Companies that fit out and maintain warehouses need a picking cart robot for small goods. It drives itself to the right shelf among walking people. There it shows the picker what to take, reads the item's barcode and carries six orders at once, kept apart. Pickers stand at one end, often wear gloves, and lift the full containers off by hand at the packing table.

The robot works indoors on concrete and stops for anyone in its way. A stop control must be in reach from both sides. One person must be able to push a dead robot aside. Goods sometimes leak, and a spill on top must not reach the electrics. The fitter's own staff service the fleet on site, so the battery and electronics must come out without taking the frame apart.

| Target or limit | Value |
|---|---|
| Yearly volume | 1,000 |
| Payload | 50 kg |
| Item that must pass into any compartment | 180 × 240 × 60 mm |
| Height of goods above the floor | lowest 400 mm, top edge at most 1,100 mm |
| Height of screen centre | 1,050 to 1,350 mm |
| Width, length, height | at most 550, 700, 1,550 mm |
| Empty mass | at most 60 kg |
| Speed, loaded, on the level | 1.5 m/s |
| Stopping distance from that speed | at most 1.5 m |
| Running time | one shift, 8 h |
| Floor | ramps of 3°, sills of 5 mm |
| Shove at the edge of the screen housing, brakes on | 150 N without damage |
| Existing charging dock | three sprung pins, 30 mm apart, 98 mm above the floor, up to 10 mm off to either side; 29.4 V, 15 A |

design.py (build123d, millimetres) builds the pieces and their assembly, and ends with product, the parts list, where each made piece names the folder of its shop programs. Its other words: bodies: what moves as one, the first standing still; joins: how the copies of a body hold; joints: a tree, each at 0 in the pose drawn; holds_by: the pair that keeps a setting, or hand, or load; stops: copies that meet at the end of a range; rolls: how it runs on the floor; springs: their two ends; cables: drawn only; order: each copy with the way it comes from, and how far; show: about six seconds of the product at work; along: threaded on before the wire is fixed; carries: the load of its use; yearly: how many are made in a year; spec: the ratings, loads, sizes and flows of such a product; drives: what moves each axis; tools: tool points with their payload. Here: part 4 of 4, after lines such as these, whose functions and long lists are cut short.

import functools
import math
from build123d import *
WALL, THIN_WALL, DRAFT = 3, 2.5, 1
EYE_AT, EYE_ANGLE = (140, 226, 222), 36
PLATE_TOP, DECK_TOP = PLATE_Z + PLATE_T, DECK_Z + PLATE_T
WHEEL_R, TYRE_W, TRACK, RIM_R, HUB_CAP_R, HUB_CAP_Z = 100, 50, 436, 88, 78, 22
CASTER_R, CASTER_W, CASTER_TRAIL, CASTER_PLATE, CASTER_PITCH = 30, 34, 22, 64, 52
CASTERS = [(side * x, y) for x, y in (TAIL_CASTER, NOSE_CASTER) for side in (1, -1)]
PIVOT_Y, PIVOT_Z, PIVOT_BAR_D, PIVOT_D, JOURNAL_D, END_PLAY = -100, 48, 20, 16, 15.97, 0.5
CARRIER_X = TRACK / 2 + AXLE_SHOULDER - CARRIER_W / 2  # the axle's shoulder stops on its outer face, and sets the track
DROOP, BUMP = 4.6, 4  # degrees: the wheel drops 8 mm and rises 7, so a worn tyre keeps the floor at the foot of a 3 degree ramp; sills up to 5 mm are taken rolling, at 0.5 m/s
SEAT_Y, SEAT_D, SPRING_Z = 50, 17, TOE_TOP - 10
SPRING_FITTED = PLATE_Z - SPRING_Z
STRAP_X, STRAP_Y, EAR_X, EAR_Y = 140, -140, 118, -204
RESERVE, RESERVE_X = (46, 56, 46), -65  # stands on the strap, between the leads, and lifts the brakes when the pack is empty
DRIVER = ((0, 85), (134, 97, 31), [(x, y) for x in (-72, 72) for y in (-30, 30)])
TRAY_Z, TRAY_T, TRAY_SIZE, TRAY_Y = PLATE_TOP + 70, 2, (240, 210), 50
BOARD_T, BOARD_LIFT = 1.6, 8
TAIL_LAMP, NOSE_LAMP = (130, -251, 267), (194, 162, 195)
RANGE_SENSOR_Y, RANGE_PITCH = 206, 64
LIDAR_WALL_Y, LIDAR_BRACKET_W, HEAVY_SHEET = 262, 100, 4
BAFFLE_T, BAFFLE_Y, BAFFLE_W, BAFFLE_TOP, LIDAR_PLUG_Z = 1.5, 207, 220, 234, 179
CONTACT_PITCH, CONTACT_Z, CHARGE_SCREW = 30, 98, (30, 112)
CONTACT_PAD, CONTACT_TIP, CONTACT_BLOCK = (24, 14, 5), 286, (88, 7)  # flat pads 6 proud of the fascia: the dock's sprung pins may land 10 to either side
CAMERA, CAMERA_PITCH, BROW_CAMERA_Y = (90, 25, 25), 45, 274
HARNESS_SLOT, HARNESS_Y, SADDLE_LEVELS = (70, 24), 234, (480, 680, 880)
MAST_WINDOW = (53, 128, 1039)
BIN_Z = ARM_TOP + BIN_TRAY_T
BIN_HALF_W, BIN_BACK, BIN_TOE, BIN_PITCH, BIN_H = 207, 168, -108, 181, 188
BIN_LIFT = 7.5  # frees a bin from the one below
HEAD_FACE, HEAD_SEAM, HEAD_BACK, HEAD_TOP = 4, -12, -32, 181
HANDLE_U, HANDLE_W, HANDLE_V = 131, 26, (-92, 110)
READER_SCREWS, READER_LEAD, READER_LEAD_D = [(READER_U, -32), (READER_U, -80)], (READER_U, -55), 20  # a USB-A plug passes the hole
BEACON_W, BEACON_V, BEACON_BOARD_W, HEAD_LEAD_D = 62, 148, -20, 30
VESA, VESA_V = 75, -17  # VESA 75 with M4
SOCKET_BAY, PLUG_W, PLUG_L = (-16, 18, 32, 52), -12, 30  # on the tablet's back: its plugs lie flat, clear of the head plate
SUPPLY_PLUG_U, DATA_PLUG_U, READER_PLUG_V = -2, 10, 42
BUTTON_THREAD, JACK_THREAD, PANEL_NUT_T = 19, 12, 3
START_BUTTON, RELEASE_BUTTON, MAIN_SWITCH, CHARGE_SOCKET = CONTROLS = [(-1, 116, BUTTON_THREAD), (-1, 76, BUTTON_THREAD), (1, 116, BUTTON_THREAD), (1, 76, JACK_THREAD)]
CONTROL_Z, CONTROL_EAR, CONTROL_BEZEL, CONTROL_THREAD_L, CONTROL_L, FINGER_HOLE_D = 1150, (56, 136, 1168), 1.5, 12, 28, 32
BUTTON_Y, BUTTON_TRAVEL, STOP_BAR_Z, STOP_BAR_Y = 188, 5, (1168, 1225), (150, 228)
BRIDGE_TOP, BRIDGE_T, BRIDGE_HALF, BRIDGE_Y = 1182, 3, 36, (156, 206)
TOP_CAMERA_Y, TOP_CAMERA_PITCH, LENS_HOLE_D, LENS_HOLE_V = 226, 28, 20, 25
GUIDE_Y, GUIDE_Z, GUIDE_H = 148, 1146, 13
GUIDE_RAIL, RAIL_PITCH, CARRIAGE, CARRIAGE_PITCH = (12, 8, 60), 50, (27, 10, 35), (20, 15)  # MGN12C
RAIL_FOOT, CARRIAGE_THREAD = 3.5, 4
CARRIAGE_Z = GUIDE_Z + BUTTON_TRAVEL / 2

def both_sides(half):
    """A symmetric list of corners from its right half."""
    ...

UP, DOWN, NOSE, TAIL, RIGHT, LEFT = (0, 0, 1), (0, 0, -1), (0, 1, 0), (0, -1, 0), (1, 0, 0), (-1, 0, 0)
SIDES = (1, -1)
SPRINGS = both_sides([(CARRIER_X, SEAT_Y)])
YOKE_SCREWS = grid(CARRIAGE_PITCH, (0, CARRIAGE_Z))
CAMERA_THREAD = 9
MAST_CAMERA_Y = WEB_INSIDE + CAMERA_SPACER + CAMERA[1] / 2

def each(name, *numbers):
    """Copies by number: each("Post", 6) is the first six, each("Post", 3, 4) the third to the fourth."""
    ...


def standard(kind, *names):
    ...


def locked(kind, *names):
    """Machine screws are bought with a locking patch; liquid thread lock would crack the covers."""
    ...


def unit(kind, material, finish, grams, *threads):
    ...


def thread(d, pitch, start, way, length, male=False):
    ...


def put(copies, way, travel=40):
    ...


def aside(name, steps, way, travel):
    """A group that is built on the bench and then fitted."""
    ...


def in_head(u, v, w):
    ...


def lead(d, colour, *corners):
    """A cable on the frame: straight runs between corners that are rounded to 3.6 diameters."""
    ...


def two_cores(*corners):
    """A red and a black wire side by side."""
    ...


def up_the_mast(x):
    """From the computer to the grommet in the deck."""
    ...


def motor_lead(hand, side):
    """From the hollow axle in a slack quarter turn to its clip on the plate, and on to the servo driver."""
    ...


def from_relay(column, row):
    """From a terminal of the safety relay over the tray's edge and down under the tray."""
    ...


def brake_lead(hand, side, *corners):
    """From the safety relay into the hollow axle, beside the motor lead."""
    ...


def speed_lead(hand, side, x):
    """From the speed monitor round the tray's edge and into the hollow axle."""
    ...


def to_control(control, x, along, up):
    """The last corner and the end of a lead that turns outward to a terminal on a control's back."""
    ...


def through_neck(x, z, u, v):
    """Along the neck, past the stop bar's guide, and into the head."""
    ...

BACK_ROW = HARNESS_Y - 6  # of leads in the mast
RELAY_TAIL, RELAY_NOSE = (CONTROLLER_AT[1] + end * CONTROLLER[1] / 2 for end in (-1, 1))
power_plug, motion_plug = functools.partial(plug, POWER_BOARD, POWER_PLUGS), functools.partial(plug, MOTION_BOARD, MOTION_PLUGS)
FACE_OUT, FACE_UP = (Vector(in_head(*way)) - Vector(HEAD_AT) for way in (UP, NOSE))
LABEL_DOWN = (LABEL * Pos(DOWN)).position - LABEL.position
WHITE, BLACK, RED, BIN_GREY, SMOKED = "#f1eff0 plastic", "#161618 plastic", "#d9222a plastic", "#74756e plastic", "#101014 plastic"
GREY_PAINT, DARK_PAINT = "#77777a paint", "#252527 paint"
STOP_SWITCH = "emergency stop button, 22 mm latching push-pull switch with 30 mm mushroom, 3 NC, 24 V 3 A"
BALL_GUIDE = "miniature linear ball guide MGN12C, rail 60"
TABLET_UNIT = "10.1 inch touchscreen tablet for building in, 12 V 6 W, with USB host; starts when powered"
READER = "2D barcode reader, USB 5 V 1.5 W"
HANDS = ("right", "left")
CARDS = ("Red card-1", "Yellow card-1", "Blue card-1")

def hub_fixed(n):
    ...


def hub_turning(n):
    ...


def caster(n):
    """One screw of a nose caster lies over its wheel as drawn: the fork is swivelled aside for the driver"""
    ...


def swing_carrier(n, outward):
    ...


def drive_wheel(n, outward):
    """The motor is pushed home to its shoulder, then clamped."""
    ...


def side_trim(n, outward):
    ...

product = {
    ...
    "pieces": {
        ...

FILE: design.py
        "Converter": unit("DC-DC converter, 18 to 36 V in, 24 V 2 A out", "aluminium", DARK_PAINT, 85),
        "Precharge resistor": unit("metal-clad resistor 22 ohm, rated 25 W", "aluminium", "aluminium", 14),
        "Braking resistor": unit("metal-clad resistor 5 ohm, rated 50 W", "aluminium", "aluminium", 30),
        "Fuse holder": unit("fuse holder with 40 A 58 V fuse", "PA6", BLACK, 25),
        "Logic fuse holder": unit("fuse holder with 7.5 A 58 V fuse", "PA6", BLACK, 25),
        "Charge diode": unit("two-input ideal diode module 60 V 30 A with a 20 A and a 5 A fuse", "aluminium", DARK_PAINT, 60),
        "Speaker": unit("boxed speaker 4 ohm 3 W", "ABS", BLACK, 45),
        "Main switch": unit("latching push main switch 19 mm, 36 V DC 10 A", "aluminium", DARK_PAINT, 22, thread(BUTTON_THREAD, 1, (0, 0, 0), DOWN, CONTROL_THREAD_L, male=True)),
        "Start button": unit("momentary push button 19 mm, two poles, 36 V DC 3 A", "aluminium", "#1f9d4a anodised", 20, thread(BUTTON_THREAD, 1, (0, 0, 0), DOWN, CONTROL_THREAD_L, male=True)),
        "Brake release switch": unit("momentary push button 19 mm, two-pole changeover, 36 V DC 3 A", "aluminium", "#e6c619 anodised", 20, thread(BUTTON_THREAD, 1, (0, 0, 0), DOWN, CONTROL_THREAD_L, male=True)),
        "Charge socket": unit("DC panel socket 5.5 x 2.5, 30 V 10 A", "brass", "steel", 10, thread(JACK_THREAD, 1, (0, 0, 0), DOWN, CONTROL_THREAD_L, male=True)),
        "Button nut": unit("panel nut M19 x 1", "brass", "steel", 3, thread(BUTTON_THREAD, 1, (0, 0, 0), UP, PANEL_NUT_T)),
        "Socket nut": unit("panel nut M12 x 1", "brass", "steel", 2, thread(JACK_THREAD, 1, (0, 0, 0), UP, PANEL_NUT_T)),
        "Fan": unit("fan 60 x 60 x 15, 12 V 1.2 W", "PBT-GF30", BLACK, 35),
        "Computer": unit("embedded GPU computer with heat sink and Wi-Fi, 12 V 15 W", "aluminium", DARK_PAINT, 560),
        "Lidar": unit("2D lidar laser scanner 60 x 60 x 66 with four protective fields, two pairs of field-select inputs and two self-tested outputs, 12 V 3 W", "PC", SMOKED, 170),
        "Depth camera": unit("stereo depth camera 90 x 25 x 25, USB 5 V 2 W", "aluminium", DARK_PAINT, 72,
                             *(thread(3, 0.5, (side * CAMERA_PITCH / 2, 0, CAMERA[2] / 2), DOWN, CAMERA_THREAD) for side in SIDES),
                             *(thread(3, 0.5, (side * CAMERA_PITCH / 2, -CAMERA[1] / 2, 0), NOSE, CAMERA_THREAD) for side in SIDES)),
        "Top camera": unit("wide-angle camera, USB 5 V 1 W", "aluminium", DARK_PAINT, 30, *(thread(3, 0.5, (side * TOP_CAMERA_PITCH / 2, 0, 0), DOWN, CAMERA_THREAD) for side in SIDES)),
        "Range sensor": unit("time-of-flight range sensor, USB 5 V 0.5 W", "ABS", BLACK, 12),
        "Charge contacts": unit("three-pole charging contact block with flat pads, 30 V 20 A", "PA6", "#4a4a4e plastic", 70, *(thread(4, 0.7, (x, 0, z), NOSE, CONTACT_BLOCK[1]) for x, z in both_sides([CHARGE_SCREW]))),
        "Stop switch": unit(STOP_SWITCH, "PA6", "#e6c619 plastic", 25, thread(22, 1, (0, 0, 0), DOWN, 14, male=True)),
        "Stop plunger": unit(STOP_SWITCH, "PA6", RED, 12),
        "Stop rail": unit(BALL_GUIDE, "steel", "steel", 39),
        "Stop carriage": unit(BALL_GUIDE, "steel", "steel", 34, *(thread(3, 0.5, (x, GUIDE_Y - GUIDE_H, z), NOSE, CARRIAGE_THREAD) for x, z in YOKE_SCREWS)),
        "Switch nut": unit("panel nut M22 x 1", "brass", "steel", 9, thread(22, 1, (0, 0, 0), UP, 5)),
        "Tablet": unit(TABLET_UNIT, "aluminium", "#e2e2ee plastic", 400),
        "Touchscreen": unit(TABLET_UNIT, "glass", "#262a38 plastic", 75),
        "Barcode reader": unit(READER, "ABS", WHITE, 110, *(thread(3, 0.5, (u, v, HEAD_FACE), UP, CAMERA_THREAD) for u, v in READER_SCREWS)),
        "Reader window": unit(READER, "PC", "#9c0f1a plastic", 30),
        "Reader back": unit(READER, "ABS", WHITE, 10),
        "Reader key": unit(READER, "ABS", "#9a949c plastic", 1),
        "Deck grommet": unit("oval rubber grommet 70 x 24 for 5 mm plate", "rubber EPDM", "black rubber", 5),
        "Neck grommet": unit("oval rubber grommet 70 x 24 for 4 mm plate", "rubber EPDM", "black rubber", 5),
        "Peg grommet": unit("rubber grommet 6.8 x 10 for 2.5 mm plate", "rubber EPDM", "black rubber", 1),
        "Lead clip": unit("nylon P-clip, cable clamp for 7 mm", "PA6", BLACK, 1),
        "Harness saddle": unit("self-adhesive wire saddle 64 x 20 with cable tie", "PA6", BLACK, 4),
        "Head spacer": unit("self-clinching standoff, unthreaded, 4.5 x 7.2 x 14", "steel", "zinc steel", 3),
        "Battery spacer": unit("spacer sleeve 4.3 x 10 x 12", "aluminium", "aluminium", 2),
        "Pivot washer": unit("washer DIN 440 M6, 6.6 x 22 x 2", "steel", "zinc steel", 5),
        "Tray standoff": unit("hexagon spacer M4 x 70, male-female", "steel", "zinc steel", 30, thread(4, 0.7, (0, 0, 0), DOWN, 6, male=True), thread(4, 0.7, (0, 0, TRAY_Z - PLATE_TOP), DOWN, 10)),
        "Camera spacer": unit("spacer sleeve 3.2 x 8 x 15", "aluminium", "aluminium", 2),
        **standard("STANDOFF M3x10", "Board standoff"),
        **standard("ISO7089 M5", "Caster washer"),
        **standard("NYLON M4", "Cover washer"),
        **standard("CLINCH M4", "Clinch nut", "Battery stop nut", "DIN rail nut"),
        **standard("CLINCH M5", "Mast nut", "Arm nut"),
        **locked("ISO7380 M6x16", "Frame screw", "Block screw"),
        **locked("ISO7380 M6x12", "Pivot screw", "Spring seat screw"),
        **locked("ISO4026 M6x12", "Set screw"),
        **locked("ISO4762 M6x25", "Axle screw"),
        **locked("ISO4762 M6x20", "Mast screw"),
        **locked("ISO10642 M5x50", "Leg screw"),
        **locked("ISO4762 M5x16", "Bin tray screw"),
        **locked("ISO7380 M5x10", "Caster screw", "Arm screw", "Hook screw"),
        **locked("ISO7380 M5x8", "Hub cap screw"),
        **locked("ISO7380 M4x8", "Unit screw", "Tray screw", "Computer screw", "Lidar screw", "Contact screw", "Cover screw", "Fascia screw", "Bracket screw", "Bridge screw", "Hood screw",
                 "Battery stop screw", "Clip screw", "DIN rail screw", "Bar screw"),
        **locked("ISO7380 M4x12", "Dock screw"),
        **locked("ISO4762 M4x20", "Fan screw", "Neck screw", "Battery tray screw"),
        **locked("ISO4762 M3x6", "Yoke screw"),
        **locked("ISO4762 M3x8", "Board screw", "Camera screw", "Reader screw", "Rail screw"),
        **locked("ISO4762 M3x25", "Spacer screw"),
        **standard("TAPPING 3.5x9.5", "Boss screw", "Sensor screw", "Brow screw", "Lamp screw", "Head screw", "Plate screw", "Head plate screw"),
    },
    "bodies": {
        "frame": ["Bottom plate-1"],
        **{f"{hand} carrier": [f"Wheel carrier-{n}", f"Axle cap-{n}", *each("Pivot bush", 2 * n - 1, 2 * n), *each("Axle screw", 4 * n - 3, 4 * n), *hub_fixed(n)] for n, hand in enumerate(HANDS, 1)},
        **{f"{hand} hub": [*hub_turning(n), f"Hub cap-{n}", f"Hub cap screw-{n}"] for n, hand in enumerate(HANDS, 1)},
        **{f"fork {n}": [f"Caster fork-{n}"] for n in range(1, 5)},
        **{f"roller {n}": [f"Caster wheel-{n}"] for n in range(1, 5)},
        "stop bar": ["Stop carriage-1", "Stop yoke-1", "Stop plunger-1", "Stop button bar-1", *each("Bar screw", 2), *each("Yoke screw", 4)],
    },
    "joins": [
        *([f"Pivot bush-{n}", f"Wheel carrier-{(n + 1) // 2}", "press"] for n in range(1, 5)),
        # Standoffs and nuts are self-clinching: the sheet flows into their undercut
        *([copy, "Electronics tray-1", "press"] for copy in each("Board standoff", 8) + each("Clinch nut", 4) + each("DIN rail nut", 2)),
        *([copy, sheet, "press"] for sheet, copies in (("Stop bridge-1", each("Clinch nut", 5, 6)), ("Mast-1", each("Mast nut", 6)), ("Pedestal arm-1", each("Arm nut", 2)),
                                                       ("Battery tray-1", each("Battery stop nut", 2)), ("Head plate-1", each("Head spacer", 4))) for copy in copies),
        *([copy, "Mast-1", "glue"] for copy in each("Harness saddle", 3)),
        *([copy, "DIN rail-1", "snap"] for copy in ("Safety relay-1", "Speed monitor-1", *each("End clamp", 2))),
        *([copy, "Battery strap-1", "glue"] for copy in each("Battery pad", 3)),
        ["Reserve battery-1", "Battery strap-1", "glue"],  # by reclosable tape, so it pulls off by hand
        ["Screen pad-1", "Screen plate-1", "glue"], ["Strip pad-1", "Deck-1", "glue"],
        ["Tail lens-1", "Tail bezel-1", "glue"], ["Brow window-1", "Brow-1", "glue"], ["Mast window-1", "Mast strip-1", "glue"], ["Window frame-1", "Mast strip-1", "glue"],
        ["Visor window-1", "Neck hood-1", "glue"], ["Beacon lens-1", "Head back-1", "glue"],
        *([copy, "Fascia-1", "glue"] for copy in ("Nose lens right-1", "Nose lens left-1", *each("Eye window", 2))),
        *([upper, lower, "rests"] for upper, lower in zip(each("Bin", 3), ["Bin tray-1", *each("Bin", 2)])),
        *([f"Divider-{n}", f"Bin-{n}", "rests"] for n in (1, 2, 3)),
        *([f"Label holder-{n}", f"Bin-{n}", "snap"] for n in (1, 2, 3)),
        *([card_copy, f"Label holder-{n}", "rests"] for n, card_copy in enumerate(CARDS, 1)),  # slid in behind two lips
    ],
    "joints": [
        *({"name": f"{hand} suspension", "type": "hinge", "on": "frame", "moves": f"{hand} carrier", "at": [side * CARRIER_X, PIVOT_Y, PIVOT_Z], "axis": RIGHT, "range": [-DROOP, BUMP]}
          for hand, side in zip(HANDS, SIDES)),
        *({"name": f"{hand} wheel", "type": "hinge", "on": f"{hand} carrier", "moves": f"{hand} hub", "at": [side * TRACK / 2, 0, WHEEL_R], "axis": LEFT} for hand, side in zip(HANDS, SIDES)),
        *({"name": f"caster swivel {n}", "type": "hinge", "on": "frame", "moves": f"fork {n}", "at": [x, y, 70], "axis": UP} for n, (x, y) in enumerate(CASTERS, 1)),
        *({"name": f"caster wheel {n}", "type": "hinge", "on": f"fork {n}", "moves": f"roller {n}", "at": [x, y - CASTER_TRAIL, CASTER_R], "axis": LEFT} for n, (x, y) in enumerate(CASTERS, 1)),
        {"name": "stop button", "type": "slide", "on": "frame", "moves": "stop bar", "at": [0, GUIDE_Y - GUIDE_RAIL[1], CARRIAGE_Z], "axis": DOWN, "range": [0, BUTTON_TRAVEL], "holds_by": ["Stop plunger-1", "Stop switch-1"]},
    ],
    "stops": [
        *({"joint": f"{hand} suspension", "at": BUMP, "between": [f"Wheel carrier-{n}", f"Buffer-{n}"]} for n, hand in enumerate(HANDS, 1)),
        *({"joint": f"{hand} suspension", "at": -DROOP, "between": [f"Axle cap-{n}", f"Droop buffer-{n}"]} for n, hand in enumerate(HANDS, 1)),
        *({"joint": "stop button", "at": at, "between": ["Stop plunger-1", "Stop switch-1"]} for at in (0, BUTTON_TRAVEL)),
    ],
    "springs": [{"copy": f"Spring-{n}", "from": [f"{HANDS[x < 0]} carrier", [x, y, SPRING_Z]], "to": ["frame", [x, y, SPRING_Z + SPRING_FITTED]]} for n, (x, y) in enumerate(SPRINGS, 1)],
    "drives": [{"joint": f"{hand} wheel", "by": [f"Hub stator-{n}", f"Hub rotor-{n}"], "rated": 7, "peak": 21, "speed": 860, "brake": True} for n, hand in enumerate(HANDS, 1)],
    "rolls": {"along": NOSE, "wheels": [["right wheel", "Tyre-1"], ["left wheel", "Tyre-2"], *([f"caster wheel {n}", f"Caster wheel-{n}"] for n in range(1, 5))]},
    "tools": [{"on": "Bin-2", "at": [0, 25, BIN_Z + BIN_PITCH + WALL], "payload_kg": 50}],  # a third of it lies in each bin
    "carries": [{"on": each("Bin", 3), "newtons": 490}],
    # Rails
    #   25.9 V, 40 A: battery (own protection) > 40 A fuse > contactor > servo driver; 6 mm2; the return goes straight to the battery
    #   25.9 V, 4 A: battery > 7.5 A fuse > main switch > power board (5 A fuse, polarity guard, latch); 1.5 mm2. No load passes the main switch but by the contactor, which it drops
    #   24 V, 1.3 A, regulated: latch > diode > 3 A fuse > converter > safety relay, speed monitor, contactor coil and both brakes
    #   12 V, 2.2 A: latch > first step-down stage (4 A fuse) > computer, which feeds lidar, cameras, range sensors and speaker. It outlives a stop
    #   12 V, 1.1 A: latch > second stage (2 A fuse) > fan, tablet (which feeds the reader), motion board (3.3 V on board) and its lamp outputs
    #   29.4 V: charge contacts (15 A) or charge socket (4 A) > a diode and a fuse each > battery's charge port; both are dead without their charger
    #   mean draw: 81 W for these rails, 24 W for driver and wheels; nine tenths of 1036 Wh last 8.9 h
    # Loads
    #   hub motors (0.93 N m/A: 7.5 A rated, 23 A peak) and encoders: one lead from each hollow axle to the servo driver; CAN from the motion board
    #   speed monitor: a second lead from each axle brings encoder and Hall signals, which it holds against each other
    #   safety relay, inputs: two contacts of the stop button, the lidar's two outputs, the motion board's heartbeat, the contactor's mirror contact,
    #                the brake release's opening contact, and the start button's second pole as reset
    #   lidar fields: the relay picks them by the measured speed. They reach 1.5 m ahead of the nose up to 1.5 m/s, 0.85 m to 1 m/s, 0.35 m to 0.5 m/s,
    #                and 50 mm to 0.1 m/s, at which it docks, turns or backs away; the dock's contacts stand 100 mm out from its wall, below the scan
    #   stop: the relay opens the driver's quick-stop input, and the driver ramps down by itself at 1.2 m/s2. At rest, or as soon as a wheel is
    #                0.1 m/s over the ramp, the relay opens both safe-torque-off inputs, the contactor coil and the brakes
    #   restart: 2 s after the chosen field is clear; after any other stop by the start button. A welded contactor bars it
    #   precharge: one more contact fills the driver through 22 ohm for 0.5 s before the contactor closes
    #   braking resistor: on the driver's chopper, from 31 V; it takes the 110 J of a loaded stop when the pack is full or cut off
    #   latch: the start button sets it and the motion board holds it. It lets go after a long press or at 10 % charge, and falls by itself at 21 V
    #   brake release, only while held: one pole feeds the converter from ahead of the latch (3 A fuse), and the diode keeps the rest off; the other
    #                stops the drives through the relay and puts 24 V on the brakes through the stop button's third contact
    #   reserve battery: filled from the latch through a diode and 22 ohm. A changeover on the power board gives it to the brake release once the pack is under 21 V
    #   charging: a load on the third contact asks the dock for current, and needs no supply; a running motion board reads the pack by CAN and can end it
    #   five lamp boards: three low-side switches on the motion board
    # A lead with several cores is drawn as one round cable, and without its plugs
    "cables": [
        lead(5, "red", (40, -185, 219), (128, -185, 219), (168, -82, 165), (168, -82, 110)),  # battery to fuse
        lead(5, "red", (168, -62, 110), (168, -62, 137), (128, -28, 137), (79, -28, 137)),  # fuse to contactor
        lead(5, "red", (56, -25, 137), (56, 0, 137), (56, 20, 122), (56, 38, 122)),  # contactor to servo driver
        lead(5, "black", (-40, -185, 219), (-122, -185, 219), (-122, -140, 122), (-122, -32, 122), (-45, -10, 122), (-45, 38, 122)),  # return
        lead(3, "red", (-32, -193, 219), (-32, -208, 219), (-139, -208, 219), (-139, -130, 190), (-168, -82, 150), (-168, -82, 110)),  # battery to logic fuse
        lead(3, "red", (-168, -62, 110), (-168, -62, 200), (10, -62, 200), (10, -62, 254), (10, BACK_ROW, 254), (10, BACK_ROW, 1128), (22, 180, 1128), (22, 150, 1128),
             *to_control(MAIN_SWITCH, 22, -4, -3)),  # logic fuse to main switch
        lead(3, "red", *power_plug("supply", 254), (14, 10, 254), (14, BACK_ROW, 254), (14, BACK_ROW, 1128), (29, 190, 1128), (30.5, 165, 1128), (30.5, 145, 1153),
             *to_control(MAIN_SWITCH, 27, 4, 3)),  # power board to main switch
        lead(3.5, "grey", *power_plug("buttons", 247), (-14, 120, 247), (-14, BACK_ROW, 247), (-14, BACK_ROW, 1146), (-25, 200, 1146), *to_control(START_BUTTON, 25, 0, -4)),  # start, and the release's feed
        lead(3.5, "yellow", (-86, RELAY_NOSE, 253), (-86, 152, 253), (-18, 182, 253), (-18, HARNESS_Y, 253), (-18, HARNESS_Y, 1154), (-25, 200, 1154), *to_control(RELEASE_BUTTON, 25, 0, 4)),  # brakes, and the reset
        lead(3, "grey", *to_control(START_BUTTON, 26, -5, 0)[::-1], *to_control(RELEASE_BUTTON, 26, 0, -4)),  # the cores that run on from each button to the other
        lead(4, "orange", (125, 99, 98), (125, 72, 98), (125, 72, 255), (22, 100, 255), (22, BACK_ROW, 255), (22, BACK_ROW, 1148), (23, 200, 1148), *to_control(CHARGE_SOCKET, 23, 0, 0)),  # diode to socket
        lead(3, "black", *((x + 4, y, z) for x, y, z in power_plug("supply", 221)), (32, -150, 221), (32, -177, 221)),  # power board, minus
        lead(3, "red", *power_plug("reserve", 241), (RESERVE_X, -85, 241), (RESERVE_X, STRAP_Y + RESERVE[1] / 2, 241)),  # power board to reserve battery
        lead(6, "orange", (2, LIDAR_WALL_Y, 110), (2, 208, 110), (126, 208, 104), (126, 152, 98), (126, 129, 98)),  # contacts to diode
        lead(6, "orange", (134, 99, 98), (134, 72, 98), (134, 72, 245), (134, -100, 245), (10, -110, 245), (10, -155, 221), (10, -177, 221)),  # diode to battery
        lead(2.5, "grey", *motion_plug("battery", 221), (-20, -150, 221), (-20, -177, 221)),  # the pack's CAN
        lead(2.5, "grey", *motion_plug("dock", 236), (-35, 30, 236), (-35, 160, 236), (-35, 160, 112), (-4, 215, 110), (-4, LIDAR_WALL_Y, 110)),  # the dock's pilot
        *(motor_lead(hand, side) for hand, side in zip(HANDS, SIDES)),
        lead(3, "black", *power_plug("computer", 196), (38, 53, 196)),
        lead(3, "black", *power_plug("motion", 196), *motion_plug("supply", 196)[::-1]),
        *two_cores(*power_plug("fan", 188), (127, 44, 188), (127, 44, 140), (0, 28, 140), (0, 28, 94), (0, 8, 94)),
        lead(2.5, "black", *power_plug("relay", 186), (78, -60, 186), (78, -60, 148), (-52, -60, 134), (-52, -40, 134), (-52, -40, 108)),  # power board to converter
        lead(2.5, "black", *from_relay(0, 0), (-80, 22, 132), (-80, 22, 98), (-80, 4, 98)),  # converter to safety relay
        lead(2.5, "red", *from_relay(0, 1), (-30, 22, 136), (20, 12, 112), (52, 12, 112), (52, 12, 101)),  # safety relay to precharge resistor
        lead(2.5, "red", (72, 12, 101), (72, 12, 124), (66, -4, 137), (58, -26, 137)),  # precharge resistor to contactor
        lead(2.5, "yellow", *from_relay(0, 2), (-20, 22, 140), (-20, 44, 140), (-20, 44, 127)),  # safe torque off
        lead(2.5, "yellow", (-72, RELAY_NOSE, 196), (-72, 170, 196), (-60, 170, 96), (-60, DRIVER[0][1] + DRIVER[1][1] / 2, 96)),  # quick stop
        speed_lead("right", 1, -49), speed_lead("left", -1, -59),
        lead(2.5, "yellow", *from_relay(1, 1), (-20, 12, 136), (10, -34, 120), (48, -34, 120)),  # contactor coil and mirror contact
        brake_lead("right", 1, *from_relay(1, 2), (112, 12, 140)),
        brake_lead("left", -1, *from_relay(1, 0), (-112, 12, 132)),
        lead(3, "red", (-127, 120, 96), (-67, 120, 96)),  # braking resistor
        lead(2.5, "grey", *motion_plug("relay", 250), (-76, 10, 250), (-76, RELAY_TAIL, 250)),
        lead(3, "grey", *motion_plug("driver", 192), (-128, 2, 192), (-128, 2, 142), (-56, 2, 142), (-56, 44, 146), (-56, 44, 127)),
        lead(3, "grey", *motion_plug("computer", 196), (-12, 38, 196), (-12, 53, 196)),
        *(core for hand, (x, y, z) in zip(HANDS, both_sides([TAIL_LAMP])) for core in two_cores(*motion_plug(f"tail {hand}", 234), (x, -200, 234), (x, -212, z), (x, y + BOARD_T, z))),
        *(core for hand, (x, y, z), turn in zip(HANDS, both_sides([NOSE_LAMP]), ([(-54, 28, 228), (-15, 28, 228), (150, 135, 228)], [(-130, 28, 228), (-150, 135, 228)]))
          for core in two_cores(*motion_plug(f"nose {hand}", 228), *turn, (x, 135, z), (x, y - BOARD_T, z))),
        lead(3, "black", (88, 112, 185), (125, 112, 185), (EYE_AT[0], 175, EYE_AT[2]), (EYE_AT[0], RANGE_SENSOR_Y - 6, EYE_AT[2])),  # right range sensor
        lead(3, "black", (-16, 143, 185), (-16, 176, 185), (-EYE_AT[0], 178, EYE_AT[2]), (-EYE_AT[0], RANGE_SENSOR_Y - 6, EYE_AT[2])),  # left range sensor
        lead(5, "blue", (2, 143, LIDAR_PLUG_Z), (2, 212, LIDAR_PLUG_Z)),  # lidar
        lead(3, "yellow", (-5, 212, LIDAR_PLUG_Z), (-5, 190, LIDAR_PLUG_Z), (-30, 168, 215), (-96, 168, 230), (-96, RELAY_NOSE, 230)),  # the lidar's field outputs
        lead(3, "yellow", (-2, 212, LIDAR_PLUG_Z + 6), (-2, 192, LIDAR_PLUG_Z + 6), (-28, 172, 222), (-104, 172, 236), (-104, RELAY_NOSE, 236)),  # field select
        *two_cores((14, 143, 168), (14, 172, 168), (14, 172, 106)),  # speaker
        lead(4, "black", (38, 143, 190), (38, 170, 190), (38, 200, 242), (38, 240, 259), (38, BROW_CAMERA_Y - CAMERA[1] / 2, 259)),  # brow camera
        lead(4, "black", *up_the_mast(0), (0, HARNESS_Y, 900), (0, MAST_CAMERA_Y, 950), (0, MAST_CAMERA_Y, MAST_WINDOW[2] - CAMERA[0] / 2)),  # mast camera
        lead(3, "black", *up_the_mast(18), (18, HARNESS_Y, 1124), (8, TOP_CAMERA_Y, 1148), (8, TOP_CAMERA_Y, BRIDGE_TOP - BRIDGE_T - 18)),  # top camera
        lead(4, "black", *up_the_mast(26), (26, HARNESS_Y, 1134), *through_neck(26, 1134, DATA_PLUG_U, VESA_V), in_head(DATA_PLUG_U, SOCKET_BAY[2] - PLUG_L, PLUG_W)),  # tablet, data
        lead(3, "red", *power_plug("head", 262), (66, 150, 262), (-22, 200, 258), (-22, HARNESS_Y - 5, 258), (-22, HARNESS_Y - 5, 1138), (-26, 200, 1138),
             *through_neck(-26, 1138, SUPPLY_PLUG_U, VESA_V + 4), in_head(SUPPLY_PLUG_U, SOCKET_BAY[2] - PLUG_L, PLUG_W)),  # tablet, supply
        lead(2.5, "black", *(in_head(SOCKET_BAY[1] + PLUG_L + u, READER_PLUG_V, PLUG_W) for u in (0, 12)), in_head(92, 10, PLUG_W), in_head(*READER_LEAD, -16), in_head(*READER_LEAD, HEAD_FACE)),  # reader
        *two_cores(*motion_plug("beacon", 250), (-26, HARNESS_Y, 250), (-26, HARNESS_Y, 1130), *through_neck(-26, 1130, -9, VESA_V - 4), in_head(-30, 10, PLUG_W), in_head(-30, 70, PLUG_W),
                   in_head(0, 105, -14), in_head(0, 128, -9), in_head(0, BEACON_V, -9), in_head(0, BEACON_V, BEACON_BOARD_W + BOARD_T)),
        lead(4, "yellow", (-76, RELAY_NOSE, 242), (-76, 160, 242), (-7, 190, 242), (-7, BACK_ROW, 242), (-7, BACK_ROW, 1128), (0, BUTTON_Y, 1128), (0, BUTTON_Y, BRIDGE_TOP - 36)),  # stop button
    ],
    # The frame stays closed for service: the battery slides out behind the tail skirt, the mast strip once the hood is off,
    # and the electronics tray through the deck's hatch once pedestal and top cover are off
    # Leads have no steps of their own: each is laid and plugged before the cover that hides it
    "order": [
        {"put": ["Bottom plate-1"]},
        *caster(1), *caster(2), *caster(3), *caster(4), put(each("Buffer", 2) + each("Spring seat screw", 2), DOWN, 90),
        put(each("Post", 6) + each("Droop buffer", 2), UP), put(each("Frame screw", 6), DOWN, 90),
        *aside("running gear", [{"put": ["Pivot axle-1"]}, put("Pivot block-1", RIGHT, 70), put("Pivot block-2", LEFT, 70), put(each("Set screw", 2), TAIL),
                                *swing_carrier(1, RIGHT), *swing_carrier(2, LEFT)], DOWN, 120),
        put(each("Block screw", 4), UP, 200), *drive_wheel(1, RIGHT), *drive_wheel(2, LEFT),
        put(["Servo driver-1", "Contactor-1", "Converter-1", "Precharge resistor-1", "Braking resistor-1", "Fuse holder-1", "Logic fuse holder-1", "Charge diode-1", "Speaker-1", "Fan-1",
             *each("Battery spacer", 6), *each("Lead clip", 2)], UP, 200),
        put(each("Unit screw", 20) + each("Fan screw", 4) + each("Clip screw", 2) + each("Tray standoff", 4), UP, 200),
        *aside("battery tray", [{"put": ["Battery tray-1"]}, put(each("Battery stop nut", 2), NOSE, 140)], UP, 200),
        *aside("strap", [{"put": ["Battery strap-1"]}, put(each("Battery pad", 3), DOWN, 120), put("Reserve battery-1", UP)], UP, 200), put(each("Battery tray screw", 6), UP, 200),
        *aside("lidar", [{"put": ["Lidar bracket-1"]}, put("Charge contacts-1", NOSE), put(each("Contact screw", 2), TAIL, 60), put("Slot baffle-1", UP), put("Lidar-1", UP, 80),
                         put(each("Lidar screw", 4), UP, 90)], UP, 200),
        put("Dock plate-1", DOWN, 90), put(each("Dock screw", 2), DOWN, 90),
        *aside("deck and mast", [{"put": ["Mast-1"]}, put(each("Mast nut", 6) + each("Harness saddle", 3) + each("Camera spacer", 2), NOSE, 70), put("Depth camera-2", NOSE, 70),
                                 put(each("Spacer screw", 2), TAIL),
                                 *aside("deck", [{"put": ["Deck-1"]}, put(["Deck grommet-1", "Strip pad-1"], UP), put(["Depth camera-1", *each("Post", 7, 8)], DOWN),
                                                 put(each("Camera screw", 2) + each("Frame screw", 15, 16), UP)], DOWN, 40),  # the two posts beside the mast go on before it
                                 put(each("Mast screw", 4), DOWN, 200)], UP, 200),
        put(each("Frame screw", 9, 14), UP), put(each("Frame screw", 7, 8), DOWN, 90),
        *aside("electronics", [{"put": ["Electronics tray-1"]}, put(each("Board standoff", 8) + each("Clinch nut", 4) + each("DIN rail nut", 2), DOWN),
                               put(["Power board-1", "Motion board-1", "Computer-1", "DIN rail-1"], UP), put(each("Board screw", 8) + each("Computer screw", 4) + each("DIN rail screw", 2), UP, 60)], UP, 1000),
        put(each("Tray screw", 4), UP, 1000), put("Safety relay-1", UP, 200), put("Speed monitor-1", UP, 200), put(each("End clamp", 2), UP, 200),
        *side_trim(1, RIGHT), *side_trim(2, LEFT),
        *aside("tail", [{"put": ["Tail bezel-1"]}, put("Tail lens-1", TAIL, 80), put(each("Lamp board", 2), NOSE), put(each("Lamp screw", 4), NOSE), put(each("Cover hanger", 2), NOSE, 70),
                        put(each("Boss screw", 15, 16) + each("Peg grommet", 2), NOSE, 70)], TAIL, 200),
        put(each("Bracket screw", 15, 16), UP),
        *aside("nose", [{"put": ["Fascia-1"]}, put(each("Eye window", 2), NOSE, 90), put("Nose lens right-1", RIGHT, 80), put("Nose lens left-1", LEFT, 80),
                        put(each("Lamp board", 3, 4) + each("Range sensor", 2), TAIL, 120), put(each("Lamp screw", 5, 8) + each("Sensor screw", 4), TAIL, 120),
                        *aside("brow", [{"put": ["Brow-1"]}, put("Brow window-1", TAIL, 70)], NOSE, 70), put(each("Brow screw", 2), TAIL, 170),
                        put(each("Fascia bracket", 2), TAIL, 150), put(each("Boss screw", 13, 14), TAIL, 150)], NOSE, 200),
        put(each("Bracket screw", 13, 14), UP), put(each("Fascia screw", 2), NOSE),
        *aside("bumper", [{"put": ["Bumper-1"]}, put(each("Cover bracket", 5, 8), TAIL, 130), put(each("Boss screw", 5, 8), TAIL, 130)], NOSE, 200),
        put(each("Bracket screw", 5, 8), DOWN, 90),
        *aside("neck", [{"put": ["Neck bracket-1"]}, put("Neck grommet-1", UP), put(["Start button-1", "Brake release switch-1"], LEFT), put(["Main switch-1", "Charge socket-1"], RIGHT),
                        {"put": each("Button nut", 2), "path": [[CONTROL_L, 0, 0], [0, 0, 100]]}, {"put": ["Button nut-3", "Socket nut-1"], "path": [[-CONTROL_L, 0, 0], [0, 0, 100]]}], UP, 40),
        put(each("Mast screw", 5, 8), UP, 60),
        *aside("stop", [{"put": ["Stop bridge-1"]}, put(each("Clinch nut", 5, 6), DOWN, 80), put(["Stop switch-1", "Stop plunger-1"], UP, 50), put(["Switch nut-1", "Top camera-1"], DOWN, 80),
                        put(each("Camera screw", 3, 4), UP), put(["Stop rail-1", "Stop carriage-1"], TAIL), put(each("Rail screw", 2), TAIL), put("Stop yoke-1", TAIL, 80),
                        put(each("Yoke screw", 4), TAIL)], UP, 110),
        put(each("Bridge screw", 4), UP, 110),
        *aside("head back", [{"put": ["Head back-1"]}, *aside("head plate", [{"put": ["Head plate-1"]}, put(each("Head spacer", 4), FACE_OUT)], FACE_OUT, 40), put("Lamp board-5", FACE_OUT),
                             put(each("Lamp screw", 9, 10) + each("Head plate screw", 4), FACE_OUT), put("Beacon lens-1", FACE_UP, 60)], FACE_OUT, 40),
        put(each("Neck screw", 4), FACE_OUT),
        *aside("head front", [{"put": ["Head front-1"]}, put(["Tablet-1", "Touchscreen-1"], -FACE_OUT),
                              *aside("screen plate", [{"put": ["Screen plate-1"]}, put("Screen pad-1", FACE_OUT)], -FACE_OUT, 40), put(each("Plate screw", 4), -FACE_OUT),
                              put(["Barcode reader-1", "Reader window-1", "Reader back-1", "Reader key-1"], FACE_OUT), put(each("Reader screw", 2), -FACE_OUT)], FACE_OUT, 40),
        put(each("Head screw", 4), -FACE_OUT, 400), put(each("Head screw", 5, 6), -FACE_OUT, 150),
        *aside("strip", [{"put": ["Mast strip-1"]}, put("Mast window-1", TAIL), put("Window frame-1", NOSE)], UP, 1100),
        *aside("hood", [{"put": ["Neck hood-1"]}, put("Visor window-1", NOSE)], FACE_UP - FACE_OUT * 0.05, 300),
        put(each("Hood screw", 2), UP, 200), put("Stop button bar-1", UP, 200), put(each("Bar screw", 2), UP, 200),
        {"put": ["Top cover-1"], "path": [[0, 0, 120], [0, -520, 0]]}, put(each("Cover washer", 4) + each("Leg spacer", 2), UP, 50), put(each("Cover screw", 4), UP, 50),
        put("Pedestal leg-1", UP), put(each("Leg screw", 2), UP, 180),
        {"group": "arm", "steps": [{"put": ["Pedestal arm-1"]}, put(each("Arm nut", 2), DOWN, 110)]}, {"put": ["@arm"], "path": [[0, 0, 100], [0, -400, 0]]}, put(each("Arm screw", 4), TAIL, 540),
        put("Bin tray-1", UP), put(each("Bin tray screw", 4), UP),
        put("Battery-1", TAIL, 260),
        put("Battery stop-1", TAIL, 150), put(each("Battery stop screw", 2), TAIL, 150),
        *aside("skirt", [{"put": ["Tail skirt-1"]}, put(each("Cover bracket", 4), NOSE, 160), put(each("Boss screw", 4), NOSE, 180)], TAIL, 200),
        put(each("Bracket screw", 4), DOWN, 90),

        *({"group": f"tier {n}", "steps": [{"put": [f"Bin-{n}"]}, put(f"Divider-{n}", UP, 200), put(f"Label holder-{n}", LABEL_DOWN), put(card_copy, RIGHT, 350)]} for n, card_copy in enumerate(CARDS, 1)),
        put("Bin hook-1", TAIL), put(each("Hook screw", 2), TAIL, 80),
        *({"put": [f"@tier {n}"], "path": [[0, 0, BIN_LIFT], [0, -400, 0]]} for n in (1, 2, 3)),
    ],
    "show": [
        {"move": {"roll": 500}, "seconds": 1.6},
        {"light": True, "seconds": 0.6},
        {"move": {"right wheel": 180, "left wheel": -180, **{f"caster swivel {n}": 180 for n in range(1, 5)}}, "seconds": 0.9},
        {"move": {"right wheel": 0, "left wheel": 0, **{f"caster swivel {n}": 0 for n in range(1, 5)}}, "seconds": 0.9},
        {"move": {"roll": 1000}, "seconds": 1.6},
        {"move": {"stop button": BUTTON_TRAVEL}, "seconds": 0.4},
        {"move": {"stop button": 0}, "seconds": 0.4},
    ],
    "spec": {"grams": 45000, "size": [498, 603, 1365], "volts": 25.9, "watts": 105, "run_hours": 8,
             "loads": [{"on": "Head back-1", "newtons": 150, "way": NOSE, "at": list(in_head(-HANDLE_U - HANDLE_W, 0, HEAD_BACK))}]},  # a shove on the handle against the brakes; a steady push tilts the robot sooner
}
